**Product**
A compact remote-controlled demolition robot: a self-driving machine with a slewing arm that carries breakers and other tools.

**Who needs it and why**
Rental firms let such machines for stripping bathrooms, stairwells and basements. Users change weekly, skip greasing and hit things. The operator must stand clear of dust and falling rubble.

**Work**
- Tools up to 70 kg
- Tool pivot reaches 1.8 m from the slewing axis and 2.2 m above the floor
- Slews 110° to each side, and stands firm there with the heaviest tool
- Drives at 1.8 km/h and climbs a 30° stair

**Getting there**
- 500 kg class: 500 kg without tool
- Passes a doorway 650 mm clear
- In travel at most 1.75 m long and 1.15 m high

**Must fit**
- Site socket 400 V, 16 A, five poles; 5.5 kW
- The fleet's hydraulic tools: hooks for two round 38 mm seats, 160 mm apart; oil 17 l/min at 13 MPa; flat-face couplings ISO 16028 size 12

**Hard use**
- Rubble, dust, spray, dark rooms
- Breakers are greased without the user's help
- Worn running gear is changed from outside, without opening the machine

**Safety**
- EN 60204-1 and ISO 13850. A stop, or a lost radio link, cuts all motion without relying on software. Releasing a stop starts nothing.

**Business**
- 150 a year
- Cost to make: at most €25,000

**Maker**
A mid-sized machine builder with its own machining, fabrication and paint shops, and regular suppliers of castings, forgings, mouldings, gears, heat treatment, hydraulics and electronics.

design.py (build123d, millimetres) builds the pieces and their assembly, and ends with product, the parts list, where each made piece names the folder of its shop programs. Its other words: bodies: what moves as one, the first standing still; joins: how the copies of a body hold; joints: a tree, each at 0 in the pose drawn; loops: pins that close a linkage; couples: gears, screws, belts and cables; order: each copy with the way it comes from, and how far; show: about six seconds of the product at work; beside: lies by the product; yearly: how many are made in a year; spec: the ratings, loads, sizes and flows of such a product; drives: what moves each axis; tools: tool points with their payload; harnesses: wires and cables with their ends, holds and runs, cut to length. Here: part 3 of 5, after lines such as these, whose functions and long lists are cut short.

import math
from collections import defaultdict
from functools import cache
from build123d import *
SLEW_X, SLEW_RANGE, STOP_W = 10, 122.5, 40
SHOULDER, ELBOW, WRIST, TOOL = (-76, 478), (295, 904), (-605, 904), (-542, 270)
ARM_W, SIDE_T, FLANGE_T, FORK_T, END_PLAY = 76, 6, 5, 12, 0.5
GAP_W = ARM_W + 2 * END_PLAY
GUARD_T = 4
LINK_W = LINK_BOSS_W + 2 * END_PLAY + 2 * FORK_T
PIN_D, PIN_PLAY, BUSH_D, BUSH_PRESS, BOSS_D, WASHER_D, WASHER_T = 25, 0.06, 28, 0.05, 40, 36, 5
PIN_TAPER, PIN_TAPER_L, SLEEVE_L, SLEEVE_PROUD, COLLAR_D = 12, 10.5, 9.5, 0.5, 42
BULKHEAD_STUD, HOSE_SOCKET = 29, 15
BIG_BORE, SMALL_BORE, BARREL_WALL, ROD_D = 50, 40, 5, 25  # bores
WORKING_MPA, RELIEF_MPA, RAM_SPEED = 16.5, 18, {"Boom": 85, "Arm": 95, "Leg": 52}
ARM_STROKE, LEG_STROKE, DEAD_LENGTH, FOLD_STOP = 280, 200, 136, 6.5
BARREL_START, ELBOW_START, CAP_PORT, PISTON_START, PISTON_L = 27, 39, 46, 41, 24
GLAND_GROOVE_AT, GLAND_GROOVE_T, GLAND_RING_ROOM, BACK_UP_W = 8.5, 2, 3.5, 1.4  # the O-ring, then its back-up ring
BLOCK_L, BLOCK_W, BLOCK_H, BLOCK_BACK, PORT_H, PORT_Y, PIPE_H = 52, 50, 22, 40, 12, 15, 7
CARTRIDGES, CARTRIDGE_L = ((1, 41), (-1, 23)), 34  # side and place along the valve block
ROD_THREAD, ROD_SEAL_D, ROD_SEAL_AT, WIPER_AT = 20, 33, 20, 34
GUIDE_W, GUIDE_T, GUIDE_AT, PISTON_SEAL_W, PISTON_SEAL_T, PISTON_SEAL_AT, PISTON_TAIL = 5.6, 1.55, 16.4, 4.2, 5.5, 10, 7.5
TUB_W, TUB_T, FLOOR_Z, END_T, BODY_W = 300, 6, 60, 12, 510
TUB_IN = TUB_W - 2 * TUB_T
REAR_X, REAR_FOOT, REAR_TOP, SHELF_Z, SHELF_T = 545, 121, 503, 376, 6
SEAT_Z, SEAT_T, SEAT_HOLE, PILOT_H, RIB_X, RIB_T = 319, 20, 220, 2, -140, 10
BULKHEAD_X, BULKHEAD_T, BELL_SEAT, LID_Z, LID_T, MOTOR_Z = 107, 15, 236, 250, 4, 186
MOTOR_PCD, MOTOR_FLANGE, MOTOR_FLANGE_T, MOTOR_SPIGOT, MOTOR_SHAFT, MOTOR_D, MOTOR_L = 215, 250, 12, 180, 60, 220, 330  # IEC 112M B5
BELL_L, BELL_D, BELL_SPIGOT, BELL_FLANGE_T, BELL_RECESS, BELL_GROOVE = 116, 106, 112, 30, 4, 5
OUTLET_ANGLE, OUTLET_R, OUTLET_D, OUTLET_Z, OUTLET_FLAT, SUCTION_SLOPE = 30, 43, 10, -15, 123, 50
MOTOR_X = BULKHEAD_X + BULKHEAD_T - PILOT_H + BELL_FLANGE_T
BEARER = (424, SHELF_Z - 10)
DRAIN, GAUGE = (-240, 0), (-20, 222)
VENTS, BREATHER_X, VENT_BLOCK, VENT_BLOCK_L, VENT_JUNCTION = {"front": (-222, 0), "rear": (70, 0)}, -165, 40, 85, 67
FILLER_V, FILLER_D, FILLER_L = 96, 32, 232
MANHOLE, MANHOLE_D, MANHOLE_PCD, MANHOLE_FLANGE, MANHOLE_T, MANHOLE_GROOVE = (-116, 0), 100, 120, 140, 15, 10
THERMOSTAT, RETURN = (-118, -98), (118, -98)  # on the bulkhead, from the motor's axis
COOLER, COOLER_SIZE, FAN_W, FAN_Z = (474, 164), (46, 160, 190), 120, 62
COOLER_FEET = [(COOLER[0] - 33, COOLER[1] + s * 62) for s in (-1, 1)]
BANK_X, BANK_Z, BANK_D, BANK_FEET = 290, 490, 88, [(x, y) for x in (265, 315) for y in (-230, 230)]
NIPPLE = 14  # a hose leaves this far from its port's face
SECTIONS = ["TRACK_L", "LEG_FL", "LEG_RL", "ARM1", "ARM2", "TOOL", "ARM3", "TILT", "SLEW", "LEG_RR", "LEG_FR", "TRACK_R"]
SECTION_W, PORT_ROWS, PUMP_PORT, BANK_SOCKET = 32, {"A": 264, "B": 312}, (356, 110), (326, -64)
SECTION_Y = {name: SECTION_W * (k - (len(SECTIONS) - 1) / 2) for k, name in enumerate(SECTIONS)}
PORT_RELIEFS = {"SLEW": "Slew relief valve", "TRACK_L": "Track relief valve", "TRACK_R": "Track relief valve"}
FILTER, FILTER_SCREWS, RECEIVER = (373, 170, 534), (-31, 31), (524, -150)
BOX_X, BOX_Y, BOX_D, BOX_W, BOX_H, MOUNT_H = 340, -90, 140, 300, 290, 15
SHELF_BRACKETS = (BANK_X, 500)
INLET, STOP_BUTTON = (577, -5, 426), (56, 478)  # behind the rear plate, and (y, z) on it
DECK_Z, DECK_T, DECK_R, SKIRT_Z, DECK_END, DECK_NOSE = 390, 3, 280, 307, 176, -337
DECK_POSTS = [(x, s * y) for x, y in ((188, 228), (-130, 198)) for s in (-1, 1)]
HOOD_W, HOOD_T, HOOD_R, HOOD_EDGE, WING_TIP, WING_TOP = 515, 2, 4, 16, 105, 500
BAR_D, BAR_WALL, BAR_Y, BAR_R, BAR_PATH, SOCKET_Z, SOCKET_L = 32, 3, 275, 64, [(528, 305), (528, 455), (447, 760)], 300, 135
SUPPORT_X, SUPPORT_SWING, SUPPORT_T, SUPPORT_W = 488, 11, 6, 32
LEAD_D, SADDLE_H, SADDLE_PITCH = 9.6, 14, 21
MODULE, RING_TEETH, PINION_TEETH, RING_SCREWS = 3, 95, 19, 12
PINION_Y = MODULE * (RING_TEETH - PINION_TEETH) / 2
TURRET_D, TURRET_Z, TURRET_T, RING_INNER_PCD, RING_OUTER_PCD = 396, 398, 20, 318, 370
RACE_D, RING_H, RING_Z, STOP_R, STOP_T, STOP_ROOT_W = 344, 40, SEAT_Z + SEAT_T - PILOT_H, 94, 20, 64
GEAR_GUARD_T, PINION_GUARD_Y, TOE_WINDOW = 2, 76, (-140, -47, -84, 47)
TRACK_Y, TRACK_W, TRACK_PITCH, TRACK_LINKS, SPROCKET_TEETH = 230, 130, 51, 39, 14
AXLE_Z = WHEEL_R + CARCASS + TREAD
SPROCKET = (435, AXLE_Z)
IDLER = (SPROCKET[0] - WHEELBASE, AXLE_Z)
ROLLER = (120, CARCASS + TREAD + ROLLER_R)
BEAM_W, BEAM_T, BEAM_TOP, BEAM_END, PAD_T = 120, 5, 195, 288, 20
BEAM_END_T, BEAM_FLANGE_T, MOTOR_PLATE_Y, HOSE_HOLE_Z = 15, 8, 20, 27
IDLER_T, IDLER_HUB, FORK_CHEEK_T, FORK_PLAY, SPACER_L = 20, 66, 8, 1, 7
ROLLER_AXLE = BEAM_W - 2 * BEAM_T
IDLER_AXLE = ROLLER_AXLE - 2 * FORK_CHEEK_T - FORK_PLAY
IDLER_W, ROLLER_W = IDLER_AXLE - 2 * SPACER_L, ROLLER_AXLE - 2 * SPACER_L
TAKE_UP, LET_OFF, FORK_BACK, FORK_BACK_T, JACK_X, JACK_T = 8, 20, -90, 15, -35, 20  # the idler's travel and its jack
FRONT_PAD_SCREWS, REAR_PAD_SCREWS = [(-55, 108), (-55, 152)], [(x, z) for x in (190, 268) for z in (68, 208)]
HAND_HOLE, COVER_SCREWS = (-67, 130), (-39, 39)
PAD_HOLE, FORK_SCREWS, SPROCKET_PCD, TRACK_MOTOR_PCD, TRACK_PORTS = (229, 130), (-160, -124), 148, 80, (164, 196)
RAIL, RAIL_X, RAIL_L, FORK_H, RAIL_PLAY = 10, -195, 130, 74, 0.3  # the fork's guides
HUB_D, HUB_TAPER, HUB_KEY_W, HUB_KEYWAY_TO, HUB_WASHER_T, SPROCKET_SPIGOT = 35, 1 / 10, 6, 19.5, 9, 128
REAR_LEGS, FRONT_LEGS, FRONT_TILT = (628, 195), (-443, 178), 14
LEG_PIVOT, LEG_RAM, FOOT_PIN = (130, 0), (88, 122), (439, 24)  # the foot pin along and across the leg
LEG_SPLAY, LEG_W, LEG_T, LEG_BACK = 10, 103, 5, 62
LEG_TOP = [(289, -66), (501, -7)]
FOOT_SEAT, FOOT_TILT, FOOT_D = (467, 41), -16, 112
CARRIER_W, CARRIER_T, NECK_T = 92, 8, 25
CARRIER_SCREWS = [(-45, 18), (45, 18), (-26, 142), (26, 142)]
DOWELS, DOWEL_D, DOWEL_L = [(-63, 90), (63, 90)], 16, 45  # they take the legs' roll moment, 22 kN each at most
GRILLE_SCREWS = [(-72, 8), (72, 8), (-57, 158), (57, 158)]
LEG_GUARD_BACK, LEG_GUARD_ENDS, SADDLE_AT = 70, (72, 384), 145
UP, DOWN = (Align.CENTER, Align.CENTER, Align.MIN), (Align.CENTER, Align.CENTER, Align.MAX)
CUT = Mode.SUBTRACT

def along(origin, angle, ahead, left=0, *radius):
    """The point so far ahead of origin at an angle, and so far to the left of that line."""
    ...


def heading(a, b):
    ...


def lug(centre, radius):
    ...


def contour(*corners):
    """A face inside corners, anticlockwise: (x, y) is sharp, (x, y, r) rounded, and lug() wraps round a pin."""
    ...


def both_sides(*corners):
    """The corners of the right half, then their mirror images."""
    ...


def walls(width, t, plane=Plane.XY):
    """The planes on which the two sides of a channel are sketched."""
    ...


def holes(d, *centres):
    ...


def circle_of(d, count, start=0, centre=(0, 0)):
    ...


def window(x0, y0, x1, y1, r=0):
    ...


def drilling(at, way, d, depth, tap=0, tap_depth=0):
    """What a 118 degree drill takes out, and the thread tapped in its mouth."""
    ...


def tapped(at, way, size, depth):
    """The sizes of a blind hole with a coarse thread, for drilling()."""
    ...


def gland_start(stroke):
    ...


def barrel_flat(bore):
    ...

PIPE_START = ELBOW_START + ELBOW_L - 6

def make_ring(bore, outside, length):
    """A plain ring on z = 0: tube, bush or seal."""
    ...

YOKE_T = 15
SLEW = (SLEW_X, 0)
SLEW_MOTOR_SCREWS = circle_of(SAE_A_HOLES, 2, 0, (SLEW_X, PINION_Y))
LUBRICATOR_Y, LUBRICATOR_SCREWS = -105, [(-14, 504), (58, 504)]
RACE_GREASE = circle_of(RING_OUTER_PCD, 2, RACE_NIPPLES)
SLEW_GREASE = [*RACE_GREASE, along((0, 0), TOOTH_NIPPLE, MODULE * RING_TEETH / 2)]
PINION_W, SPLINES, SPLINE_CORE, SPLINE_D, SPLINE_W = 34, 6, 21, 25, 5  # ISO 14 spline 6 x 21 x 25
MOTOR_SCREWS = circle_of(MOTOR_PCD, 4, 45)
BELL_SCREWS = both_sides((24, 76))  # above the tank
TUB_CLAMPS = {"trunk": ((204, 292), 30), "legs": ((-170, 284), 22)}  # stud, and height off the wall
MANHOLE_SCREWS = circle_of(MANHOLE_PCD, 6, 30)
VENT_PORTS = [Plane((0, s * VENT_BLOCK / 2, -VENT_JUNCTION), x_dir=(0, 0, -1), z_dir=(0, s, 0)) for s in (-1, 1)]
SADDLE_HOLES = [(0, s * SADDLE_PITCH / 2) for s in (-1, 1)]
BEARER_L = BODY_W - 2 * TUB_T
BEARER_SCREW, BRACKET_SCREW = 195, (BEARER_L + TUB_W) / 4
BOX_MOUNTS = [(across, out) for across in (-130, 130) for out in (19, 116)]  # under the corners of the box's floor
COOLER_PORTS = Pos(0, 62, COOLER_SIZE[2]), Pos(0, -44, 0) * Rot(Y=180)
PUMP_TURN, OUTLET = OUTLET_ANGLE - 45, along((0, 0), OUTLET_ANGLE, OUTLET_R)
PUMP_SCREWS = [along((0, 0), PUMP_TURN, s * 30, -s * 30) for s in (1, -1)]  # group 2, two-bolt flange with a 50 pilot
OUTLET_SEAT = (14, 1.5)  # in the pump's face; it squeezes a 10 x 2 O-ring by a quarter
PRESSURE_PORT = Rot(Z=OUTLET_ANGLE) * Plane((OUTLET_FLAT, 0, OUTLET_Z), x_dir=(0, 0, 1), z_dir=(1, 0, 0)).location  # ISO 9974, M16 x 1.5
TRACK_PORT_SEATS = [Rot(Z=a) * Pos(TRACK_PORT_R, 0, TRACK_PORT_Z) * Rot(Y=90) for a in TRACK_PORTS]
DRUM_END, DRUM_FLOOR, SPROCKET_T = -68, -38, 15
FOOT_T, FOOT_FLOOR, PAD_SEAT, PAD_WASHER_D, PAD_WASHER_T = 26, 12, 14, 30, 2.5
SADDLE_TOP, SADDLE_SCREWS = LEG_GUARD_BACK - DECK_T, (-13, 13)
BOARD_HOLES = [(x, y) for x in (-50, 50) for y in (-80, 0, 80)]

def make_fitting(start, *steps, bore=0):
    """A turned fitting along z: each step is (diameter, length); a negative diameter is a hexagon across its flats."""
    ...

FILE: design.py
@cache
def make_slew_ring_outer():
    with BuildPart() as ring:
        Cylinder(TURRET_D / 2 - 1, RING_H, align=DOWN)
        Hole(RACE_D / 2 + 0.05)
        add([drilling(*tapped((*c, 0), (0, 0, -1), 10, 22)) for c in circle_of(RING_OUTER_PCD, RING_SCREWS, 15)], mode=CUT)
        for x, y in RACE_GREASE:
            add(drilling((x, y, 0), (0, 0, -1), 5, RING_H / 2 + 3), mode=CUT)
            add(drilling((x, y, -RING_H / 2), (-x, -y, 0), 4, (RING_OUTER_PCD - RACE_D) / 2 + 1), mode=CUT)
    return ring.part


TERMINAL_BOX = (50, 134)  # from and to, along the motor


@cache
def make_electric_motor():
    """The neck behind the flange leaves room for a spanner on its nuts."""
    r = MOTOR_D / 2
    with BuildPart() as motor:
        add(make_fitting(-3.5, (MOTOR_SPIGOT - 0.05, 3.5), (MOTOR_FLANGE, MOTOR_FLANGE_T), (160, 34), (184, 194), (MOTOR_D, 65)))
        with Locations((0, 0, MOTOR_L)):
            Cone(r, r - 32, 25, align=DOWN)
        with BuildSketch(Plane.XY.offset(TERMINAL_BOX[0])):
            with PolarLocations(r - 11, 24, 7.5):
                Rectangle(20, 4)
        extrude(amount=182)
        extrude(Pos(0, 0, TERMINAL_BOX[0]) * window(-44, 70, 44, 140, 6), TERMINAL_BOX[1] - TERMINAL_BOX[0])
        with Locations(*MOTOR_SCREWS):
            Cylinder(7, MOTOR_FLANGE_T, align=UP, mode=CUT)
        add(make_fitting(-3.5, (30.1, 53), (99, 125), (30.1, 60)), mode=CUT)
    return motor.part


@cache
def make_electric_shaft():
    with BuildPart() as shaft:
        add(make_fitting(-MOTOR_SHAFT, (28, 56), (30, 54), (98, 124), (30, 60)))
        extrude(Pos(0, 0, -5) * window(10, -3.98, MOTOR_KEY_TO, 3.98), -50)  # DIN 6885 key 8 x 7 x 50
    return shaft.part


# Along the pump's shaft, from its flange: a 1:5 taper from 17, then M12 x 1.5
PUMP_TAPER, PUMP_NUT_AT, MOTOR_KEY_TO = [(8.5, 12), (6.8, 29)], 30, 17
# Curved-tooth gear coupling size 28. Each shaft ends within its hub, and the motor's hub slides blind into the sleeve.
COUPLING_D, COUPLING_L, COUPLING_HUB_D, COUPLING_HUB_L, COUPLING_GAP, COUPLING_TEETH = 66, 46, 44, 40, 4, 34
COUPLING_PLAY = 0.25  # round the hubs' teeth, where the sleeve takes up the shafts' offset
MOTOR_HUB_AT = BELL_L - MOTOR_SHAFT
HUB_SCREW = Plane((COUPLING_HUB_D / 2, 0, COUPLING_HUB_L - 10), z_dir=(1, 0, 0)).location


def coupling_teeth(play=0):
    flank = [(r + play, w + 0.75 * play) for r, w in ((23.6, 1.7), (27, 0.6))]
    return contour(*[along((0, 0), 360 * k / COUPLING_TEETH, r, s * w) for k in range(COUPLING_TEETH) for s in (-1, 1) for r, w in flank[::-s]])


@cache
def make_pump_hub():
    """Its nut is tightened with a socket down the open bell housing."""
    r, end = COUPLING_HUB_D / 2, MOTOR_HUB_AT - COUPLING_GAP
    with BuildPart() as hub:
        with BuildSketch(Plane.XZ):
            add(contour(PUMP_TAPER[0], (r, PUMP_TAPER[0][1]), (r, end), (14, end), (14, PUMP_NUT_AT), (PUMP_TAPER[1][0], PUMP_NUT_AT), PUMP_TAPER[1]))
        revolve(axis=Axis.Z)
        extrude(window(0, -1.5, 9.6, 1.5), PUMP_NUT_AT, mode=CUT)
        with BuildSketch(Plane.XY.offset(end - 15)):
            add(coupling_teeth())
            Circle(14, mode=CUT)
        extrude(amount=10)
    return hub.part


@cache
def make_coupling_sleeve():
    """A web between the hubs keeps it in the middle."""
    with BuildPart() as sleeve:
        Cylinder(COUPLING_D / 2, COUPLING_L)
        Hole(19)
        with BuildSketch(*walls(COUPLING_L, (COUPLING_L - COUPLING_GAP) / 2)):
            add(coupling_teeth(COUPLING_PLAY))
        extrude(amount=(COUPLING_L - COUPLING_GAP) / 2, mode=CUT)
    return sleeve.part


@cache
def make_motor_hub():
    with BuildPart() as hub:
        Cylinder(COUPLING_HUB_D / 2, COUPLING_HUB_L, align=UP)
        extrude(Pos(0, 0, 5) * coupling_teeth(), 10)
        Hole(14)
        extrude(window(0, -4, MOTOR_KEY_TO + 0.3, 4), COUPLING_HUB_L, mode=CUT)
        with Locations(HUB_SCREW):
            Cylinder(3, 6, align=DOWN, mode=CUT)
    return hub.part


PUMP_L = 85

@cache
def make_pump():
    """Zero is its flange, which has the pressure port. A pipe leads from the rear port down to the strainer."""
    with BuildPart() as pump:
        extrude(Rot(Z=PUMP_TURN) * window(-42, -46, 42, 46, 24), -PUMP_L)
        add(make_fitting(0, (49.95, 2.5), (46, 3.3), (49.95, 1.7)))
        with Locations(Pos(0, 0, 6 - PUMP_L) * Rot(X=180 - SUCTION_SLOPE)):
            add(make_fitting(-10, (22, 84), (42, 50)))
        add(drilling((*OUTLET, 0), (0, 0, -1), OUTLET_D, 5), mode=CUT)
        with Locations(OUTLET):
            Cylinder(OUTLET_SEAT[0] / 2, OUTLET_SEAT[1], align=DOWN, mode=CUT)
        add(make_fitting(-40, (18.1, 48)), mode=CUT)
        with Locations(*PUMP_SCREWS):
            Hole(5.3)
    return pump.part


@cache
def make_pump_shaft():
    (large, start), (small, stop) = PUMP_TAPER
    with BuildPart() as shaft:
        with BuildSketch(Plane.XZ):
            add(contour((0, -40), (9, -40), (9, 8), (large, 8), *PUMP_TAPER, (6, stop), (6, 40), (0, 40)))
        revolve(axis=Axis.Z)
        extrude(Pos(0, 0, start + 2) * window(5, -1.48, 9.3, 1.48), 13)  # Woodruff key
    return shaft.part


FAN_T = 38
FAN = Plane.YZ.offset(REAR_X - COOLER[0] - FAN_T - 1).location * Pos(0, FAN_Z)


@cache
def make_cooler():
    """A shroud joins the whole core to the fan, which blows out through the rear plate."""
    t, w, h = COOLER_SIZE
    with BuildPart() as cooler:
        extrude(window(-t / 2, -w / 2, FAN.position.X, w / 2), h)
        extrude(Pos(0, 0, 2) * window(t / 2, 2 - w / 2, FAN.position.X - 1, w / 2 - 2), h - 4, mode=CUT)
        with Locations(FAN):
            Cylinder(FAN_W / 2 - 3, 4, mode=CUT)
        with Locations((0, 0, 20)), GridLocations(0, 12.5, 1, 12):
            Box(t, 9, h - 40, align=UP, mode=CUT)
        extrude(window(-40, 8 - w / 2, 0, w / 2 - 8), 6)
        with Locations(*[(x - COOLER[0], y - COOLER[1]) for x, y in COOLER_FEET]):
            Hole(3.3)
        with Locations(*COOLER_PORTS):
            add(make_fitting(0, (-22, NIPPLE)))
    return cooler.part


@cache
def make_cooler_fan():
    with BuildPart() as fan:
        with BuildSketch():
            RectangleRounded(FAN_W, FAN_W, 6)
            Circle(FAN_W / 2 - 3, mode=CUT)
            Circle(24)
        extrude(amount=FAN_T)
        with Locations((0, 0, FAN_T)), PolarLocations(41, 4, 45):
            Box(38, 4, 4, align=DOWN)
        add([Pos(0, 0, FAN_T - 2) * make_ring(d, d + 3, 2) for d in (62, 79, 96)])  # finger guard
        with Locations((0, 0, 17)), PolarLocations(37, 5):
            Box(34, 30, 2, rotation=(45, 0, 0))
    return fan.part


FILTER_SEATS = [Plane((BANK_D / 2, FILTER[1] + y, FILTER[2] - SHELF_Z - SHELF_T), z_dir=(1, 0, 0)).location for y in FILTER_SCREWS]
RELIEF_SEATS = {name: [Plane((-BANK_D / 2, SECTION_Y[name], BANK_Z - SHELF_Z - SHELF_T + z), z_dir=(-1, 0, 0)).location for z in (11, 35)] for name in PORT_RELIEFS}
RELIEF_L = 24


@cache
def make_valve_bank():
    """Twelve sections with their coils, on two feet. The ports face down; the return leaves through the filter's flange."""
    low = BANK_Z - SHELF_Z - SHELF_T
    with BuildPart() as bank:
        with BuildSketch(Plane.YZ):
            add(contour(*both_sides((208, low), (208, 0), (242, 0), (242, 6), (214, 6), (214, low + 64))))
        extrude(amount=BANK_D / 2, both=True)
        with Locations((PUMP_PORT[0] - BANK_X - 4, PUMP_PORT[1], low)):
            Box(44, 34, 64, align=UP)  # inlet and relief valve
        with Locations((0, 0, low + 64)), GridLocations(39, SECTION_W, 2, len(SECTIONS)):
            add(make_fitting(0, (30, 44), (16, 6)))
        with Locations((-BANK_D / 2, 0, low)), GridLocations(0, SECTION_W, 1, len(SECTIONS) + 1):
            Box(1, 0.6, 64, align=UP, mode=CUT)  # the seams between the sections
        ports = [((x, y), name == "TOOL") for name, y in SECTION_Y.items() for x in PORT_ROWS.values()] + [(PUMP_PORT, True), (BANK_SOCKET, False)]
        add([Pos(x - BANK_X, y, low) * make_fitting(-NIPPLE, (-19 if large else -14, NIPPLE)) for (x, y), large in ports])
        with Locations(*[seat for seats in RELIEF_SEATS.values() for seat in seats]):
            Cylinder(7, RELIEF_L + 1, align=DOWN, mode=CUT)
        with Locations(*[(x - BANK_X, y) for x, y in BANK_FEET]):
            Hole(3.3)
        with Locations(*FILTER_SEATS):
            Cylinder(4, 16, align=DOWN, mode=CUT)
    return bank.part


FILTER_HEAD = 2 * (FILTER[0] - BANK_X) - BANK_D
FILTER_BORE, FILTER_FLOOR, FILTER_TOP, FILTER_THREAD, FILTER_OUTLET = 50, -104, 38, 12, (-24, 54, 20)


@cache
def make_filter():
    """Zero is the middle of its head, which is flanged to the valve bank. The element lifts out upward under a screw cap, and the oil stays in the bowl."""
    with BuildPart() as unit:
        Box(FILTER_HEAD, 80, 40)
        add(make_fitting(FILTER_FLOOR - 6, (62, FILTER_TOP - FILTER_FLOOR + 6)))
        with Locations(FILTER_OUTLET):
            Box(28, 30, 40, align=DOWN)
            add(make_fitting(0, (-22, NIPPLE)))
        add(make_fitting(FILTER_FLOOR, (FILTER_BORE, FILTER_TOP - FILTER_FLOOR)), mode=CUT)
        with Locations(*[Plane((0, y, 0), z_dir=(1, 0, 0)) for y in FILTER_SCREWS]):
            Hole(4.5)
    return unit.part


@cache
def make_filter_element():
    """Its end discs centre it in the bowl, and the cap shuts it in."""
    return make_fitting(0, (FILTER_BORE - 0.4, 4), (44, FILTER_TOP - FILTER_THREAD - FILTER_FLOOR - 8 - END_PLAY), (FILTER_BORE - 0.4, 4), bore=22)


@cache
def make_receiver():
    with BuildPart() as unit:
        extrude(window(-15, -40, 15, 40, 6), 150)
        Box(22, 122, 6, align=UP)
        with Locations((-8, 33, 150)):
            add(make_fitting(0, (12, 20), (6, 70)))  # aerial
        with Locations((-2, -4, 150)):
            add(make_fitting(0, (-22, 5), (20, 16)))  # capped socket for the control lead, behind the hatch
        with Locations(*circle_of(104, 2, 90)):
            Hole(3.3)
    return unit.part


# Inside the electrical box: (across, up) from the middle of its foot, seen from the rear
ISOLATOR, BOARD_AT = (-58, 220), (78, 172)
SWITCHGEAR = {"Isolator": (ISOLATOR, (50, 52, 66)), "Safety relay": ((6, 188), (22.5, 99, 114)),  # middle, and catalogue width, height and depth
              "Contactor": ((-118, 142), (45, 167, 97)), "Power supply": ((-58, 105), (60, 125, 114))}
BOX_BACK, BOX_WALL, SPACER_H, LID_SCREWS = 7, 2, 10, [(x, y) for x in (-141, 141) for y in (9, BOX_H - 9)]
GLANDS = {"motor": (-30, 45), "mains": (8, 45), "valves": (42, 45), "lamps": (72, 45), "fan": (100, 45), "sensor": (126, 45), "radio": (86, 66), "stop": (114, 66)}  # (across, out)
GLAND_SIZES = {name: 20 if name in ("motor", "mains", "valves") else 16 if name == "radio" else 12 for name in GLANDS}
EAR = 7
EAR_SCREWS = {name: [(x, y + s * (size[1] / 2 + EAR)) for s in (-1, 1)] for name, ((x, y), size) in SWITCHGEAR.items()}


@cache
def make_electrical_box():
    """z runs from the back wall to the lid."""
    with BuildPart() as box:
        extrude(window(-BOX_W / 2, 0, BOX_W / 2, BOX_H, 3), BOX_D)
        extrude(Pos(0, 0, BOX_BACK) * window(BOX_WALL - BOX_W / 2, 2 * BOX_WALL, BOX_W / 2 - BOX_WALL, BOX_H - BOX_WALL), BOX_D, mode=CUT)
        with Locations(*[(*c, BOX_D) for c in LID_SCREWS]):
            Box(15, 15, 12, align=DOWN)
            Cylinder(2.5, 12, align=DOWN, mode=CUT)
        with Locations((*BOARD_AT, BOX_BACK)), Locations(*BOARD_HOLES):
            add(make_ring(3, 6.5, SPACER_H))
        with Locations(*[(*c, BOX_BACK) for pair in EAR_SCREWS.values() for c in pair]):
            Cylinder(2, BOX_TAP, align=DOWN, mode=CUT)
        with Locations(*[(*c, BOX_BACK) for c in EARTH_STUDS]):
            Cylinder(2.5, BOX_TAP, align=DOWN, mode=CUT)
        extrude(Pos(0, 0, FOOT_STUD[1] - 12) * window(BOX_W / 2 - BOX_WALL, 0, BOX_W / 2 + 26, 6), 24)  # earth lug
        with BuildSketch(Plane.XZ):
            add([holes(GLAND_SIZES[name], at)[0] for name, at in GLANDS.items()] + holes(6.6, *BOX_MOUNTS) + holes(5, FOOT_STUD))
        extrude(amount=-6, mode=CUT)
    return box.part


EARTH_STUDS, FOOT_STUD, LID_STUD, BOX_TAP = [(-16, 268), (-100, 22), (112, 274)], (BOX_W / 2 + 14, 43), (112, 274), 5.6
HANDLE_THREAD = 22


@cache
def make_box_lid():
    with BuildPart() as lid:
        with BuildSketch():
            add(window(-BOX_W / 2, 0, BOX_W / 2, BOX_H, 3))
            add(holes(5.5, *LID_SCREWS) + holes(HANDLE_THREAD + 0.5, ISOLATOR), mode=CUT)
        extrude(amount=BOX_WALL)
        with Locations((*LID_STUD, -BOX_TAP)):
            add(make_ring(5, 14, BOX_TAP))
    return lid.part


@cache
def make_isolator_handle():
    """A nut draws its gasketed bezel onto the lid; the isolator's square shaft ends in it."""
    with BuildPart() as handle:
        add(make_fitting(-10, (HANDLE_THREAD, 10), (48, 8), (36, 6)))
        with Locations((0, 0, 14)):
            Box(12, 40, 14, align=UP)
        Box(6.2, 6.2, 24, mode=CUT)
    return handle.part


@cache
def make_switchgear(name):
    """A unit with two ears for the back wall of the box; the isolator has a shaft to its handle in the lid."""
    width, height, depth = SWITCHGEAR[name][1]
    with BuildPart() as unit:
        Box(width, height, depth, align=UP)
        Box(12, height + 2 * EAR + 10, 3, align=UP)
        with GridLocations(0, height + 2 * EAR, 1, 2):
            Hole(2.2)
        if name == "Isolator":
            Box(6, 6, BOX_D - BOX_BACK + 10, align=UP)
    return unit.part


@cache
def make_rubber_mount():
    """A stud below, a tapped plate above."""
    with BuildPart() as mount:
        add(make_fitting(-10, (6, 10), (25, MOUNT_H)))
        with Locations((0, 0, MOUNT_H)):
            Cylinder(3, 7, align=DOWN, mode=CUT)
    return mount.part


@cache
def make_stop_button():
    """Its contacts are in the sealed housing; the lead leaves through the stud."""
    with BuildPart() as button:
        add(make_fitting(-END_T, (22, END_T), (-32, 6), (34, 20), (22, 7), (40, 13)))
        fillet(button.edges().sort_by(Axis.Z)[-1], 6)
    return button.part


@cache
def make_lead_saddle():
    """Its two screws squeeze the mains lead onto the support; the lead runs along x."""
    with BuildPart() as saddle:
        with BuildSketch(Plane.YZ):
            add(contour(*both_sides((SUPPORT_W / 2, 0), (SUPPORT_W / 2, SADDLE_H, 1.5))))
            add(contour((-LEAD_D / 2, 0), (LEAD_D / 2, 0), lug((0, LEAD_D / 2), LEAD_D / 2)), mode=CUT)
        extrude(amount=9, both=True)
        with Locations(*SADDLE_HOLES):
            Hole(2.2)
    return saddle.part


LENS_T = 3


def lens_face():
    return Plane.YZ.offset(-29) * window(-32, 33, 32, 99, 7)


@cache
def make_lamp():
    """It shines toward -x; cooling fins behind, an M8 thread in its foot."""
    with BuildPart() as lamp:
        extrude(Plane.YZ.offset(-31) * window(-39, 26, 39, 106, 10), 35)
        extrude(Plane.YZ.offset(-31) * window(-29, 36, 29, 96, 5), 2, mode=CUT)  # the bezel laps over the lens
        extrude(lens_face(), LENS_T, mode=CUT)
        with Locations((4, 0, 66)), GridLocations(0, 9, 1, 8):
            Box(22, 3, 66, align=(Align.MIN, Align.CENTER, Align.CENTER))
        Cylinder(11, 34, align=UP)
        add(drilling(*tapped((0, 0, 0), (0, 0, 1), 8, 16)), mode=CUT)
    return lamp.part


@cache
def make_lamp_lens():
    with BuildPart() as lens:
        extrude(lens_face(), LENS_T)
    return lens.part


CARTRIDGE = (23, -145, 92)  # it lifts 10 clear of its socket under the lamp's roof


@cache
def make_lubricator():
    """Each rise of pressure in the tool line makes it pump a shot of chisel paste into the paste line; in the machine's measures, from the turret plate up."""
    with BuildPart() as pump:
        extrude(Pos(0, 0, 42) * window(-43, -172, 78, LUBRICATOR_Y, 3), 90)
        with Locations(CARTRIDGE):
            Cylinder(21, 40, align=UP, mode=CUT)
        with BuildSketch(Plane.XZ.offset(172)):
            with Locations((CARTRIDGE[0], 106)):
                SlotOverall(44, 22)
        extrude(amount=-20, mode=CUT)
        with Locations(*[Plane((x, -172, z - TURRET_Z), z_dir=(0, -1, 0)) for x, z in LUBRICATOR_SCREWS]):
            CounterBoreHole(5.5, 10, 12)
        with Locations(*[Plane((x, -172, 62), z_dir=(0, -1, 0)) for x in (24, 44)]):
            add(make_fitting(0, (-14, 4), (7, 5)))
        with BuildLine() as pipe:
            FilletPolyline((55, -150, 125), (55, -150, 166), (96, -150, 166), (96, -150, 60), (70, -150, 60), radius=14)
        with BuildSketch(Plane((55, -150, 125))):
            Circle(4.5)
        sweep(path=pipe.line)
        with Locations((96, -150)):
            add(make_fitting(76, (-17, 12), (12, 5), (-14, 16), (12, 5), (-17, 12)))
    return pump.part


@cache
def make_lubricator_drive():
    with BuildPart() as drive:
        extrude(Pos(0, 0, 6) * window(-36, -166, 62, LUBRICATOR_Y - 4, 4), 36)
        with Locations(*[Plane((x, -166, 26), z_dir=(0, -1, 0)) for x in (-27, 53)]):
            add(make_fitting(0, (-7, 3)))
    return drive.part


@cache
def make_edge_trim(length, width, radius):
    """A rubber channel round a window of the hood."""
    with BuildPart() as trim:
        with BuildSketch():
            RectangleRounded(length + 12, width + 12, radius + 6)
        extrude(amount=HOOD_T / 2 + 2, both=True)
        with BuildSketch():
            Rectangle(length + 20, width + 20)
            RectangleRounded(length, width, radius, mode=CUT)
        extrude(amount=HOOD_T / 2, both=True, mode=CUT)
        with BuildSketch():
            RectangleRounded(length - 7, width - 7, radius - 3.5)
        extrude(amount=HOOD_T + 2, both=True, mode=CUT)
    return trim.part


@cache
def make_mains_plug():
    """A five-pole plug in its coupler; zero is 30 above where the lead goes in."""
    with BuildPart() as plug:
        with BuildSketch(Plane.XZ):
            add(contour((0, -168), (22, -168), (25, -150), (29, -146), (29, -128), (33, -126), (33, -116), (31, -114), (31, -78), (34, -76), (34, -68), (29, -66), (29, -50), (25, -46), (24, -30), (0, -30)))
        revolve(axis=Axis.Z)
        with Locations((33, 0, -98)):
            Box(12, 40, 58)  # the coupler's lid
    return plug.part


@cache
def make_remote():
    with BuildPart() as case:
        Box(300, 104, 88, align=UP)
        fillet(case.edges().filter_by(Axis.Z), 34)
        fillet(case.edges().filter_by(Plane.XY), 12)
        extrude(Pos(0, 0, 20) * window(-54, -54, 54, 50, 8), 76)
        with BuildSketch(Plane.XY.offset(70)):  # the seam under the lid
            Rectangle(310, 120)
            RectangleRounded(298, 102, 33, mode=CUT)
        extrude(amount=1.5, mode=CUT)
        with Locations(*[Plane((s * 150, 0, 36), z_dir=(s, 0, 0)) for s in (-1, 1)]):
            add(make_fitting(0, (22, 6), (15, 16)))
    return case.part


@cache
def make_remote_bail():
    """Guards the knob at an end of the case, and takes the belt's hook."""
    with BuildPart() as bail:
        with BuildLine():
            FilletPolyline((0, -16), (22, -16), (22, 16), (0, 16), radius=8)
        with BuildSketch(Plane((0, -16, 0), z_dir=(1, 0, 0))):
            Circle(2)
        sweep()
    return bail.part


@cache
def make_remote_belt():
    with BuildPart() as belt:
        extrude(contour((-45, 0), (-82, -175, 60), (-25, -232, 8), (32, -212, 8), (-20, -160, 30), (22, 0)), 14)
        with Locations(*[(-30, y, 14) for y in (-50, -100, -150)]):  # quilting
            Box(140, 2, 3, mode=CUT)
    return belt.part


@cache
def make_charger():
    with BuildPart() as charger:
        extrude(window(-40, -48, 40, 48, 8), 38, taper=10)
        with Locations((0, 10, 18)):
            Box(40, 24, 20, align=UP, mode=CUT)
    return charger.part


@cache
def make_charger_adapter():
    with BuildPart() as adapter:
        extrude(window(-16, -36, 16, 36, 6), 28)
        fillet(adapter.edges().group_by(Axis.Z)[-1], 4)
        with BuildLine(Plane.XY.offset(4)):
            FilletPolyline((0, 34), (0, 84), (50, 98), (95, 78), (97, 50), radius=14)
        with BuildSketch(Plane((0, 34, 4), z_dir=(0, 1, 0))):
            Circle(1.75)
        sweep()
    return adapter.part


@cache
def make_battery():
    with BuildPart() as battery:
        extrude(window(-20, -12, 20, 12, 4), 112)
    return battery.part


@cache
def make_control_lead():
    """Coiled by hand: out and in again, layer on layer, each a little off the one below."""
    turns = [k / 8 for k in range(8 * 14)]
    spots = [(*along(along((0, 0), 47 * t, 20), 360 * t, 92 - 27 * math.cos(t * math.pi / 3)), 4.6 + 4 * max(t - 1, 0)) for t in turns]
    with BuildPart() as coil:
        path = Edge.make_spline([Vector(spot) for spot in spots])
        with BuildSketch(Plane(path @ 0, z_dir=path % 0)):
            Circle(4.5)
        sweep(path=path, is_frenet=True)
        with Locations(Plane(path @ 1, z_dir=path % 1)):
            add(make_fitting(-3, (13, 15), (20, 28), (24, 12)))
    return coil.part


@cache
def make_hose_end(thread, hose):
    with BuildPart() as end:
        add(make_fitting(0, (-thread - 5, 18), (hose + 1, 6), (-hose - 6, 12), (hose + 4, 30)))
        Cylinder(thread / 2, HOSE_SOCKET, align=UP, mode=CUT)
    return end.part


# ---------------------------------------------------------------- where each copy goes, and in which order

PLACES, BODIES, WHERE = defaultdict(list), defaultdict(list, chassis=[]), {}
JOINS, JOINTS, LOOPS, COUPLES, DRIVES = [], [], [], [], []
X, Y, Z = Vector(1, 0, 0), Vector(0, 1, 0), Vector(0, 0, 1)


def fit(piece, place, body="chassis"):
    """Notes one more copy of a piece, and gives its name."""
    PLACES[piece].append(place)
    name = f"{piece}-{len(PLACES[piece])}"
    BODIES[body].append(name)
    WHERE[name] = place
    return name


def copies(piece, shape):
    return [place * shape for place in PLACES[piece]]


def aim(at, way, across=None):
    return Plane(at, x_dir=across, z_dir=way).location


def side(y, at=(0, 0), turn=0):
    """Stands a flat piece upright in the side view; its thickness runs from y toward the left."""
    c, s = along((0, 0), turn, 1)
    return aim((at[0], y, at[1]), -Y, (c, 0, s))


def either(inside, t):
    """The y for side() of two plates that stand so far apart."""
    return -inside / 2, inside / 2 + t


def point(frame, *at):
    return (frame * Pos(*at)).position


def way_of(frame, way=Z):
    return point(frame, *way) - frame.position


def listed(vector):
    return [round(v, 4) for v in vector]


def put(names, way=None, travel=700, **words):
    step = {"put": [names] if isinstance(names, str) else list(names), **words}
    return step if way is None else {**step, "from": listed(way), "travel": travel}


def group(name, steps, way=None, travel=700, **words):
    return [{"group": name, "steps": steps}, put("@" + name, way, travel, **words)]


def join(kind, first, *others):
    JOINS.extend([first, other, kind] for other in others)


def welded(piece, place, body, way, *onto, travel=700):
    """The step that brings a copy from one side and MAG-welds it to others."""
    name = fit(piece, place, body)
    join("weld", name, *onto)
    return put(name, way, travel)


def driven_in(piece, places, body="chassis", travel=110):
    """Screws, washers and fittings, each of which comes in along its own axis. Every screw gets medium thread locker."""
    return [put(fit(piece, place, body), way_of(place), travel) for place in places]


def last(piece, back=0):
    return f"{piece}-{len(PLACES[piece]) - back}"


def ends(frame, width):
    return frame * Pos(0, 0, width / 2), frame * Rot(X=180) * Pos(0, 0, width / 2)


def bushed(boss, width, body):
    """Presses a bush into each end of a boss."""
    steps = driven_in("Bush", [end * Pos(0, 0, -25.5) for end in ends(WHERE[boss], width)], body)
    join("press", boss, last("Bush"), last("Bush", 1))
    return steps


def capped(places, body):
    return driven_in("Pin washer", places, body, 20) + driven_in("Sunk screw M8x20", [place * Pos(0, 0, WASHER_T) for place in places], body, 25)


def pin_caps(frame, width, body):
    """A washer on each end of a pin; the screw over its grease way is hollow."""
    greased, plain = ends(frame, width)
    return driven_in("Pin washer", [greased], body, 20) + driven_in("Grease screw", [greased * Pos(0, 0, WASHER_T)], body, 25) + capped([plain], body)


def pinned(frame, width, body):
    pin = fit(f"Pin {width:g}", frame, body)
    sleeves = driven_in("Taper sleeve", ends(frame, width), body, 20)
    return [put(pin, way_of(frame), width + 15), *sleeves, *pin_caps(frame, width + 2 * SLEEVE_PROUD, body)]


def hinge(name, on, moves, at, axis, span=None, **words):
    JOINTS.append({"name": name, "type": "hinge", "on": on, "moves": moves, "at": listed(at), "axis": listed(axis), **({"range": span} if span else {}), **words})


def drive(joint, by, rated, peak, speed, brake=True):
    # brake: holding valves shut the oil in; the slew has a friction brake as well
    DRIVES.append({"joint": joint, "by": list(by), "rated": rated, "peak": peak, "speed": speed, "brake": brake})


RAMS, UNION_COPIES, GLAND_COPIES = {}, {}, {}
# The pistons' ends stop every hinge of arm and legs; the hinges' own ranges are rounded outward
SWINGS = {"cylinder 1": [-2, 88], "cylinder 2": [-10, 2], "cylinder 3": [-9, 2], "cylinder 4": [-9, 4], "leg": [-6, 102]}


# The cylinders are the drives. Over their stroke they lift with 3.2 to 5.0 kN m at arm 1, 4.3 to 6.9 at arm 2, 2.2 to 3.6 at arm 3 and
# 0.9 to 2.6 at the tool, at 25, 25, 35 and 55 degrees a second; a foot presses on the floor with 3.7 kN.
def cylinder(name, kind, base, tip, block_side, on, to, eyes, extra=None):
    """The steps that build one cylinder between two pins; its valve block lies toward block_side."""
    bore, stroke = {"Boom": (BIG_BORE, ARM_STROKE), "Arm": (SMALL_BORE, ARM_STROKE), "Leg": (SMALL_BORE, LEG_STROKE)}[kind]
    size, axis, out = "Leg" if kind == "Leg" else "Arm", (tip - base).normalized(), (tip - base).length - stroke - DEAD_LENGTH
    up = (block_side - axis * block_side.dot(axis)).normalized()
    frame, fixed, moving = aim(base, axis, up), name + " barrel", name + " rod"
    across, flat, neck = way_of(frame, Y), barrel_flat(bore), frame * Pos(0, 0, gland_start(stroke))
    block = frame * Pos(flat, 0, gland_start(stroke) - BLOCK_BACK)

    barrel, pipe = fit(kind + " barrel", frame, fixed), fit(size + " pipe", frame * Pos(flat + PIPE_H, 0, PIPE_START), fixed)
    # Both blocks and the pipe are copper-brazed in the furnace, which closes the whole face round each port; the bore is honed afterwards.
    # The cap's seam, welded last on a positioner, lies 12 from the elbow block and 24 from the end of the piston seal's way.
    line = [put(pipe), put(fit("Elbow block", frame * Pos(flat, 0, ELBOW_START), fixed), -axis), put(fit("Valve block", block, fixed), axis)]
    for piece in ("Elbow block", "Valve block"):
        join("braze", last(piece), pipe, barrel)
    cap, stop = ("Stop cap", FOLD_STOP) if name == "cylinder 1" else (f"Cap {bore}", 0)
    steps = [*group(name + " tube", [put(barrel), *group(name + " line", line, up)]), welded(cap, frame, fixed, -axis, barrel), welded(eyes[0], aim(base, across, axis), fixed, -axis, last(cap))]
    if extra:
        steps.append(welded(extra[0], frame * extra[1], fixed, -up, barrel))
    steps += driven_in("Eye bush", [aim(base - across * 25, across)], fixed)
    join("press", last("Eye bush"), last(eyes[0]))
    steps += driven_in("Holding valve", [block * aim((PORT_H, s * BLOCK_W / 2, z), Y * s) for s, z in CARTRIDGES], fixed)
    ports = [fit("Port hose end", block * aim((PORT_H, s * PORT_Y, 0), -Z), fixed) for s in (-1, 1)]
    steps.append(put(ports, path=[listed(axis * -12), listed(up * 60)]))

    gland = fit(f"Gland {bore}", neck, fixed)
    # The seals are closed rings, stretched or folded into their grooves
    seats = {f"Back-up ring {bore}": GLAND_GROOVE_AT + GLAND_RING_ROOM, f"Gland ring {bore}": GLAND_GROOVE_AT + GLAND_RING_ROOM / 2, "Rod seal": ROD_SEAL_AT + 0.5, "Wiper": WIPER_AT}
    seals = [put(fit(seal, neck * Pos(0, 0, z), fixed), in_place="opened") for seal, z in seats.items()]
    rod = fit(size + " rod", frame * Pos(0, 0, PISTON_START + PISTON_L + out), moving)
    inner = [put(rod), welded(eyes[1], aim(tip, across, -axis), moving, axis, rod), *driven_in("Eye bush", [aim(tip - across * 25, across)], moving)]
    join("press", last("Eye bush"), last(eyes[1]))
    piston = frame * Pos(0, 0, PISTON_START + out)
    inner += [*group(name + " gland", [put(gland), *seals], -axis), put(fit(f"Piston {bore}", piston, moving), -axis),
              put(fit(f"Piston seal {bore}", piston * Pos(0, 0, PISTON_SEAL_AT), moving), in_place="opened"),
              put(fit(f"Guide ring {bore}", piston * Pos(0, 0, GUIDE_AT), moving), in_place="wound")]
    join("glue", last(f"Piston {bore}"), rod)  # anaerobic compound locks the thread and seals it

    hinge(name + " swing", on, fixed, base, across, SWINGS.get(name, SWINGS["leg"]))
    JOINTS.append({"name": name, "type": "slide", "on": fixed, "moves": moving, "at": listed(neck.position), "axis": listed(axis), "range": [round(stop - out, 2), round(stroke - out, 2)]})
    if name in ("cylinder 1", "cylinder 4"):  # the folded arm is first lifted clear of the nose
        JOINTS[-1]["after"] = {"cylinder 2": 150}
    LOOPS.append({"between": [moving, to], "at": listed(tip), "axis": listed(across)})
    area = math.pi / 4 * (bore ** 2 - ROD_D ** 2 * (name == "cylinder 1"))  # cylinder 1 lifts by pulling; the others push
    drive(name, (barrel, last(f"Piston {bore}")), round(area * WORKING_MPA, -2), round(area * RELIEF_MPA, -2), RAM_SPEED[kind])
    RAMS[name] = {"barrel": barrel, "frame": frame, "ports": ports}
    return steps + group(name + " rod", inner, axis)


def at3(p, y=0):
    return Vector(p[0], y, p[1])


TILT = math.radians(FRONT_TILT)
CARRIERS = {"rear": aim(at3(REAR_LEGS), X, Y), "front": aim(at3(FRONT_LEGS), (-math.cos(TILT), 0, math.sin(TILT)), -Y)}
FILLER = CARRIERS["front"] * Pos(0, FILLER_V, CARRIER_W / 2 + DECK_T)
VENT = aim((BREATHER_X, 0, SEAT_Z - VENT_BLOCK / 2), -X, Z)
POWER = aim((MOTOR_X, 0, MOTOR_Z), X, Y)
BOX = aim((BOX_X, BOX_Y, SHELF_Z + SHELF_T + MOUNT_H), X, Y)
SUPPORT = Pos(SUPPORT_X, 0, BAR_PATH[-1][1] + BAR_D / 2)
SUPPORT_ARM = SUPPORT * Pos(0, 0, TUB_T + 0.2) * Rot(Z=SUPPORT_SWING)
PLUG = Pos(742, 50, 590) * Rot(Y=-8) * Rot(Z=150)


def chassis():
    body, floor = "chassis", fit("Tub floor", Pos())
    wet = POWER * Pos(0, 0, BULKHEAD_X - MOTOR_X)
    steps = [put(floor), welded("Cleaning ring", Pos(*MANHOLE, FLOOR_Z), body, Z, floor), welded("Bulkhead", wet, body, Z, floor),
             *[welded("Screw cup", wet * Pos(*c), body, -X, "Bulkhead-1", travel=40) for c in MOTOR_SCREWS if c[1] < 0],
             welded("Rear plate", aim((REAR_X, 0, 0), X, Y), body, X, floor), welded("Inlet bracket", Pos(*INLET), body, X, "Rear plate-1")]
    steps += [welded("Tub side", side(y), body, Y * s, floor, "Bulkhead-1", "Front plate-1", "Rear plate-1") for s, y in zip((-1, 1), either(TUB_IN, TUB_T))]
    steps += [welded("Tank lid", Pos(), body, Z, "Tub side-1", "Tub side-2", "Bulkhead-1", "Front plate-1"),
              welded("Front plate", CARRIERS["front"] * Pos(0, 0, -CARRIER_W / 2 - NECK_T), body, -X, floor),
              welded("Filler neck", FILLER * Pos(0, 0, -FILLER_L), body, way_of(FILLER), "Tank lid-1"), welded("Seat rib", aim((RIB_X, 0, 0), X, Y), body, Z, "Tub side-1", "Tub side-2", "Tank lid-1"),
              welded("Vent block", VENT, body, Z, "Seat rib-1"), welded("Slew seat", Pos(SLEW_X, 0, SEAT_Z), body, Z, "Tub side-1", "Tub side-2", "Bulkhead-1", "Seat rib-1")]
    for s, y, pad, plate, tub in zip((-1, 1), either(BEARER_L, TUB_T), either(TUB_W, PAD_T), ("Left side plate", "Right side plate"), ("Tub side-1", "Tub side-2")):
        steps += [welded("Front pad", side(pad, FRONT_PAD_SCREWS[0]), body, Y * s, tub), welded("Rear pad", side(either(TUB_W, PAD_T - BEAM_FLANGE_T)[s > 0], PAD_HOLE), body, Y * s, tub),
                  welded(plate, side(y), body, Y * s, "Slew seat-1", "Rear plate-1"), *[welded("Shelf bracket", Pos(x, s * BRACKET_SCREW, BEARER[1]), body, Z, tub, last(plate)) for x in SHELF_BRACKETS],
                  welded("Wear pad", aim((275, s * BODY_W / 2, 374), Y * s, X), body, Y * s, last(plate)), welded("Bar socket", Pos(BAR_PATH[0][0], s * BAR_Y, SOCKET_Z), body, Y * s, last(plate))]
    steps += [welded("Deck post", Pos(*p, SEAT_Z + SEAT_T), body, Z, "Slew seat-1") for p in DECK_POSTS]
    lid, belly = LID_Z + LID_T / 2, Pos(*MANHOLE, FLOOR_Z - TUB_T)
    steps += group("cleaning cover", [put(fit("Cleaning cover", belly)), put(fit("Cover ring", belly * Pos(0, 0, MANHOLE_GROOVE + 2)), in_place="opened")], -Z, 40)
    steps += driven_in("Sunk screw M6x12", [belly * aim((*c, 0), -Z) for c in MANHOLE_SCREWS], travel=30)
    left, right = (VENT * port.location for port in VENT_PORTS)
    steps += [*driven_in("Vent elbow", [Pos(*VENTS["front"], lid) * Rot(Z=-90), Pos(*VENTS["rear"], lid) * Rot(Z=180)]),
              put(fit("Vent elbow", right * Rot(Z=30)), path=[[0, 12, 0], [0, 0, -12], [80, 0, 0], [0, 0, 600]]), put(fit("Vent hose end", left), path=[[0, -10, 0], [90, 0, 0], [0, 0, 600]])]
    return (steps + driven_in("Drain plug", [aim((*DRAIN, FLOOR_Z - TUB_T), -Z)], travel=30) + driven_in("Sight glass", ends(side(0, GAUGE), TUB_W))
            + driven_in("Filler breather", [VENT], travel=40) + driven_in("Filler plug", [FILLER], travel=30)
            + [put(fit(piece, POWER * Pos(*at, BULKHEAD_X + BULKHEAD_T - MOTOR_X)), path=[[180, 0, 0], [0, 0, 600]]) for piece, at in (("Oil thermostat", THERMOSTAT), ("Return union", RETURN))])


def power_unit():
    pump, spin, up = POWER * Pos(0, 0, -BELL_L), "pump rotor", [0, 0, 600]
    gears = [fit("Gear pump", pump), fit("Pump shaft", pump, spin)]
    sealed = [put(gears), put(fit("Pilot ring", pump * Pos(0, 0, 4.15)), in_place="opened"), put(fit("Port ring", pump * Pos(*OUTLET, -OUTLET_SEAT[1] / 2)), X)]
    bench = [put(fit("Bell housing", POWER)), put(fit("Bell ring", POWER * Pos(0, 0, -BELL_FLANGE_T - BELL_GROOVE - 2)), in_place="opened"), *group("pump", sealed, -X),
             *driven_in("Cap screw M10x100", [pump * aim((*c, -PUMP_L), -Z) for c in PUMP_SCREWS]), put(fit("Pump hub", pump, spin), X),
             *driven_in("Shaft nut M12", [pump * Pos(0, 0, PUMP_NUT_AT)], spin), put(fit("Coupling sleeve", pump * Pos(0, 0, MOTOR_HUB_AT - COUPLING_GAP / 2), spin), X), *driven_in("Pressure elbow", [POWER * PRESSURE_PORT])]
    motor, hub = [fit("Electric motor", POWER), fit("Electric motor shaft", POWER, spin)], pump * Pos(0, 0, MOTOR_HUB_AT)
    keyed = [put(motor), put(fit("Motor hub", hub, spin), -X), *driven_in("Set screw M6x6", [hub * HUB_SCREW * Pos(0, 0, MOTOR_KEY_TO + 6 - COUPLING_HUB_D / 2)], spin, 30)]
    hinge("pump", "chassis", spin, POWER.position, X)
    drive("pump", motor, 36, 90, 8700, brake=False)  # 36 N m give 14.5 MPa without end; 18 MPa take 45 N m for seconds
    # The bell housing has screws of its own, so the motor comes off its studs without opening the tank.
    return [*group("pump unit", bench, path=[[182, 0, 0], [0, 0, 28], [35, 0, 42], [124, 0, 0], up]),
            *[put(fit("Sunk screw M8x40", POWER * Pos(*c, -BELL_RECESS)), path=[[120, 0, 0], up]) for c in BELL_SCREWS],
            *[put(fit("Stud M12x65", POWER * Pos(*c, BULKHEAD_X + 66 - MOTOR_X)), path=[[130, 0, 0], up]) for c in MOTOR_SCREWS], *group("motor", keyed, path=[[MOTOR_SHAFT + 2, 0, 0], [1.5, 0, 4], up]),
            *[put(fit("Nut M12", POWER * Pos(y, z, MOTOR_FLANGE_T)), path=[[14, 0, 0], [0, y / 3, 0], [0, 0, 110 - z], [80, 0, 0], up]) for y, z in MOTOR_SCREWS]]


def tub_clamps():
    return [put(fit(piece, aim(at3(stud, s * TUB_IN / 2), Y * -s, X)), path=[[0, -s * 12, 0], [math.copysign(40, stud[0]), 0, 0], [0, 0, 600]])
            for s, hand in ((-1, "Left"), (1, "Right")) for piece, (stud, _) in zip((hand + " trunk clamp", "Hose clamp"), TUB_CLAMPS.values())]

def wheel(piece, frame, width, body):
    """An idler or a roller with its axle and two bearings; they are the sealed 2RS kind"""
    rim, axle = fit("Idler hub" if piece == "Idler" else piece, frame, body), fit(piece + " axle", frame)
    steps = [put(rim), *([welded(piece, frame, body, Y, rim)] if piece == "Idler" else []), put(axle, Y)]
    for end in ends(frame, width):
        rings = [fit("Bearing inner ring", end * Pos(0, 0, -14)), fit("Bearing outer ring", end * Pos(0, 0, -14), body)]
        JOINS.extend([[rings[0], axle, "press"], [rings[1], rim, "press"]])
        steps += [put(rings, way_of(end), 60), *driven_in("Wheel spacer", [end * Pos(0, 0, SPACER_L / 2 - 0.05)])]
    hinge(body, "chassis", body, frame.position, -Y)
    return steps


def track_unit(hand, s):
    y, body, out, turning = s * TRACK_Y, "chassis", Y * s, hand + " sprocket"
    hub = aim(at3(SPROCKET, y), out, X)
    beam = fit(hand.title() + " track beam", side(y))
    steps = [put(beam), welded("Beam wall", side(y - (BEAM_W - BEAM_T) * (s > 0)), body, -out, beam)]
    wall = last("Beam wall")
    steps += [welded("Fork rail", aim((RAIL_X, y + k * s * (ROLLER_AXLE - RAIL) / 2, AXLE_Z + up * ((FORK_H + RAIL) / 2 + RAIL_PLAY)), X, Y), body, -Z, plate)
              for up, k, plate in ((1, 1, beam), (1, -1, beam), (-1, 1, beam), (-1, -1, wall))]
    steps += [welded("Jack plate", aim((JACK_X, y, AXLE_Z), X, Y), body, -Z, beam, wall), welded("Beam end", aim((BEAM_END + BEAM_END_T * (s < 0), y, AXLE_Z), X * s, out), body, X, beam, wall),
             welded("Motor plate", side(either(2 * (TRACK_Y + MOTOR_PLATE_Y), END_T)[s > 0], SPROCKET), body, X, last("Beam end")), welded("Motor sleeve", hub, body, out, last("Motor plate")),
             welded("Beam flange", side(either(2 * (TRACK_Y - BEAM_FLANGE_T) - BEAM_W, BEAM_FLANGE_T)[s > 0], PAD_HOLE), body, -out, wall, beam)]

    slid = y - s * FORK_PLAY / 2  # the fork is clamped to the inner wall
    jack = [put(fit("Hex screw M16x60", aim((FORK_BACK + FORK_BACK_T + 10, y, AXLE_Z), -X, Y))), *driven_in("Thin nut M16", [aim((JACK_X - 8, y, AXLE_Z), X, Y)])]
    steps += group(hand + " jack", jack, -X)
    back = fit("Fork back", aim((FORK_BACK, slid, AXLE_Z), X, Y))
    faces = ends(side(slid, IDLER), IDLER_AXLE + 2 * FORK_CHEEK_T)
    fork = [put(back), *[welded("Fork cheek", face, body, way_of(face), back) for face in faces], *group(hand + " idler", wheel("Idler", side(slid, IDLER), IDLER_W, hand + " idler"), -X),
            *driven_in("Sunk screw M10x25", faces)]
    inner = y - s * BEAM_W / 2
    slot = [aim((x, inner, AXLE_Z), -out) for x in FORK_SCREWS]
    steps += [*group(hand + " fork", fork, -X), *driven_in("Washer M8", slot), *driven_in("Hex screw M8x16", [place * Pos(0, 0, 1.6) for place in slot]),
              *group(hand + " roller", wheel("Roller", side(y, ROLLER), ROLLER_W, hand + " roller"), -Z), *driven_in("Button screw M10x20", ends(side(y, ROLLER), BEAM_W))]

    motor = [fit("Track motor", hub), fit("Track motor shaft", hub * Pos(0, 0, DRUM_FLOOR), turning)]
    nose = hub * aim((0, 0, DRUM_END), -Z)
    drum = [put(fit("Sprocket drum", hub, turning)), put(fit("Sprocket", hub, turning), out), *driven_in("Cap screw M8x30", [hub * Pos(*c, SPROCKET_T / 2) for c in circle_of(SPROCKET_PCD, 8)], turning)]
    steps += [put(motor, out), *driven_in("Cap screw M10x25", [hub * aim((*c, -25), -Z) for c in circle_of(TRACK_MOTOR_PCD, 4, 45)]),
              *driven_in("Port adaptor", [hub * seat for seat in TRACK_PORT_SEATS[::-s]], travel=30), *group(turning, drum, -out),
              *driven_in("Hub washer", [nose], turning), *driven_in("Sunk screw M12x30", [nose * Pos(0, 0, HUB_WASHER_T)], turning), put(fit("Rubber track", side(y, SPROCKET)), in_place="wound")]
    hinge(hand + " track", "chassis", turning, hub.position, -Y)
    drive(hand + " track", motor, 250, 325, 294)  # 294 degrees a second on 14 links of 51 make 2.1 km/h
    COUPLES.append({"follows": hand + " idler", "drive": hand + " track", "between": [last("Idler"), last("Sprocket")], "belt": last("Rubber track")})
    return [*group(hand + " track unit", steps, out), *driven_in("Button screw M10x20", [aim(at3(c, inner + s * BEAM_T), out) for c in FRONT_PAD_SCREWS], travel=160),
            *driven_in("Cap screw M12x20", [aim(at3(c, inner), out) for c in REAR_PAD_SCREWS], travel=160), *(beam_cover() if s < 0 else [])]


def beam_cover():
    """Closes the hand hole of the left beam; the right one is open."""
    face = side(-TRACK_Y - BEAM_W / 2, HAND_HOLE)
    return driven_in("Beam cover", [face]) + driven_in("Sunk screw M4x8", [face * Pos(x, 0, GUARD_T) for x in COVER_SCREWS])


def leg_unit(end):
    frame, body = CARRIERS[end], "chassis"
    out, up = way_of(frame), way_of(frame, Y)
    back = fit("Carrier inner plate", frame * Pos(0, 0, -CARRIER_W / 2))
    halves = [frame, frame * Rot(Y=180)]
    steps = [put(back), welded("Carrier neck", frame * Pos(0, 0, -CARRIER_W / 2), body, -out, back), *[welded("Carrier tie", frame * Pos(0, v) * Rot(X=90), body, out, back) for v in (-20, 180)],
             *[welded("Leg boss", half * Pos(*LEG_PIVOT), body, out, back) for half in halves]]
    bosses = [last("Leg boss", 1), last("Leg boss")]
    steps.append(welded("Carrier outer plate", frame * Pos(0, 0, CARRIER_W / 2 - CARRIER_T), body, out, *bosses, last("Carrier tie", 1), last("Carrier tie")))
    steps += driven_in("Dowel", [frame * aim((*c, CARRIER_T - CARRIER_W / 2), -Z) for c in DOWELS])
    join("press", last("Carrier neck"), last("Dowel"), last("Dowel", 1))
    for half, boss in zip(halves, bosses):
        name = f"{end} {'right' if way_of(half, X).Y > 0 else 'left'} leg"
        limb = half * aim((*LEG_PIVOT, 0), -Z, (*along((0, 0), 90 - LEG_SPLAY, 1), 0))
        foot = limb * Pos(*FOOT_SEAT) * Rot(Z=FOOT_TILT) * Rot(X=-90)
        leg, sole = fit("Leg", limb, name), foot * Pos(0, 0, FOOT_FLOOR + PAD_SEAT)
        shell = [put(leg), welded("Leg wall", limb, name, way_of(limb, -Z), leg)]
        sides = leg, last("Leg wall")
        shell += [welded("Leg top", limb * Pos(*LEG_TOP[0]) * Rot(Z=heading(*LEG_TOP)) * Rot(X=-90), name, way_of(limb, -Y), *sides), welded("Foot cup", foot, name, way_of(foot), *sides),
                 *[welded("Leg collar", face, name, way_of(face), plate) for pin in ((0, 0), FOOT_PIN) for face, plate in zip(ends(limb * Pos(*pin), LEG_W), sides)],
                 welded("Lashing ring", limb * Pos(345, LEG_BACK) * Rot(X=-90), name, way_of(limb, Y), leg), *driven_in("Foot pad", [foot * Pos(0, 0, FOOT_FLOOR)], name),
                 *driven_in("Large washer M10", [sole], name), *driven_in("Button screw M10x25", [sole * Pos(0, 0, PAD_WASHER_T)], name)]
        ram = cylinder(name + " cylinder", "Leg", point(half, *LEG_RAM), point(limb, *FOOT_PIN), way_of(limb, Y), body, name, ("Wide eye", "Wide rod eye"),
                       ("Guard saddle", Pos(0, 0, SADDLE_AT - YOKE_T / 2) * Rot(Z=90)))
        barrel, carrier = RAMS[name + " cylinder"]["frame"], name + " cylinder barrel"
        guard = barrel * aim((0, 0, 0), -Y, Z)
        base, knee, ankle = (aim(at, out, way_of(frame, X)) for at in (barrel.position, limb.position, point(limb, *FOOT_PIN)))  # all greased from outside
        steps += [*bushed(boss, CARRIER_W, body), *group(name + " cylinder", ram, way_of(barrel)), put(fit("Base pin", base, body), out),
                  *driven_in("Grease nipple", [base * Pos(0, 0, CARRIER_W / 2 + DECK_T)]),
                  *group(name, shell, way_of(limb, X)), *pinned(knee, LINK_W, name), *pinned(ankle, LINK_W, name), put(fit("Leg guard", guard, carrier), way_of(guard, Y), 60),
                  *driven_in("Button screw M6x12", [guard * aim((SADDLE_AT, LEG_GUARD_BACK, z), Y) for z in SADDLE_SCREWS], carrier, 30)]
        hinge(name, body, name, limb.position, way_of(limb), [-4, 102])
    steps += [put(fit("Rear grille" if end == "rear" else "Front cover", frame * Pos(0, 0, CARRIER_W / 2)), out),
              *driven_in("Button screw M6x10", [frame * Pos(*c, CARRIER_W / 2 + DECK_T) for c in GRILLE_SCREWS])]
    return [*group(end + " legs", steps[:-5], out), *driven_in("Cap screw M12x45", [frame * Pos(*c, CARRIER_T - CARRIER_W / 2) for c in CARRIER_SCREWS], travel=160), *steps[-5:]]


def turret():
    body, top, under = "turret", Pos(SLEW_X, 0, TURRET_Z), Pos(SLEW_X, 0, TURRET_Z - TURRET_T)
    ring = [fit("Slew ring inner", Pos(SLEW_X, 0, RING_Z + RING_H)), fit("Slew ring outer", under * Pos(0, 0, PILOT_H), body)]
    plate = fit("Turret plate", top, body)
    frame = [put(plate), *[welded("Turret cheek", side(y, SHOULDER), body, Z, plate) for y in either(GAP_W, FORK_T)], welded("Lubricator plate", side(LUBRICATOR_Y + 10, (0, TURRET_Z)), body, Z, plate),
             welded("Slew stop", under * Pos(STOP_R, 0), body, -Z, plate), welded("Toe floor", under, body, -Z, plate), welded("Gear guard", under, body, -Z, plate),
             welded("Pinion guard", under * Pos(0, PINION_GUARD_Y), body, -Z, plate)]
    seat = top * Pos(0, PINION_Y)
    shoulder = seat * Pos(0, 0, -21) * Rot(Z=90)
    motor = [fit("Slew motor", seat, body), fit("Slew motor shaft", shoulder, "slew pinion")]
    gear = [put(motor), put(fit("Slew pinion", shoulder * Pos(0, 0, -PINION_W), "slew pinion"), -Z), *capped([shoulder * aim((0, 0, -PINION_W), -Z)], "slew pinion")]
    hinge("slew", "chassis", body, point(top, 0, 0, -40), Z, [-SLEW_RANGE, SLEW_RANGE])
    hinge("slew pinion", body, "slew pinion", seat.position, Z)
    COUPLES.append({"follows": "slew pinion", "drive": "slew", "ratio": -RING_TEETH / PINION_TEETH, "between": ["Slew pinion-1", ring[0]]})
    drive("slew", motor, 1000, 1200, 38)
    deck = [put(fit("Deck top", Pos(0, 0, DECK_Z))), welded("Deck skirt", Pos(0, 0, SKIRT_Z), "chassis", -Z, "Deck top-1")]
    return [put(ring, Z), *driven_in("Cap screw M10x45", [Pos(*c, RING_Z + RING_H - 11) for c in circle_of(RING_INNER_PCD, RING_SCREWS, 15, SLEW)]),
            *group("turret", frame, Z), *driven_in("Sunk screw M10x35", [top * Pos(*c) for c in circle_of(RING_OUTER_PCD, RING_SCREWS, 15)], body),
            *driven_in("Grease nipple", [top * Pos(*c) for c in SLEW_GREASE], body), *group("slew drive", gear, Z), *driven_in("Cap screw M12x30", [Pos(*c, TURRET_Z + 15) for c in SLEW_MOTOR_SCREWS], body, 200),
            *group("deck cover", deck, Z), *driven_in("Sunk screw M5x12", [Pos(*p, DECK_Z) for p in DECK_POSTS])]
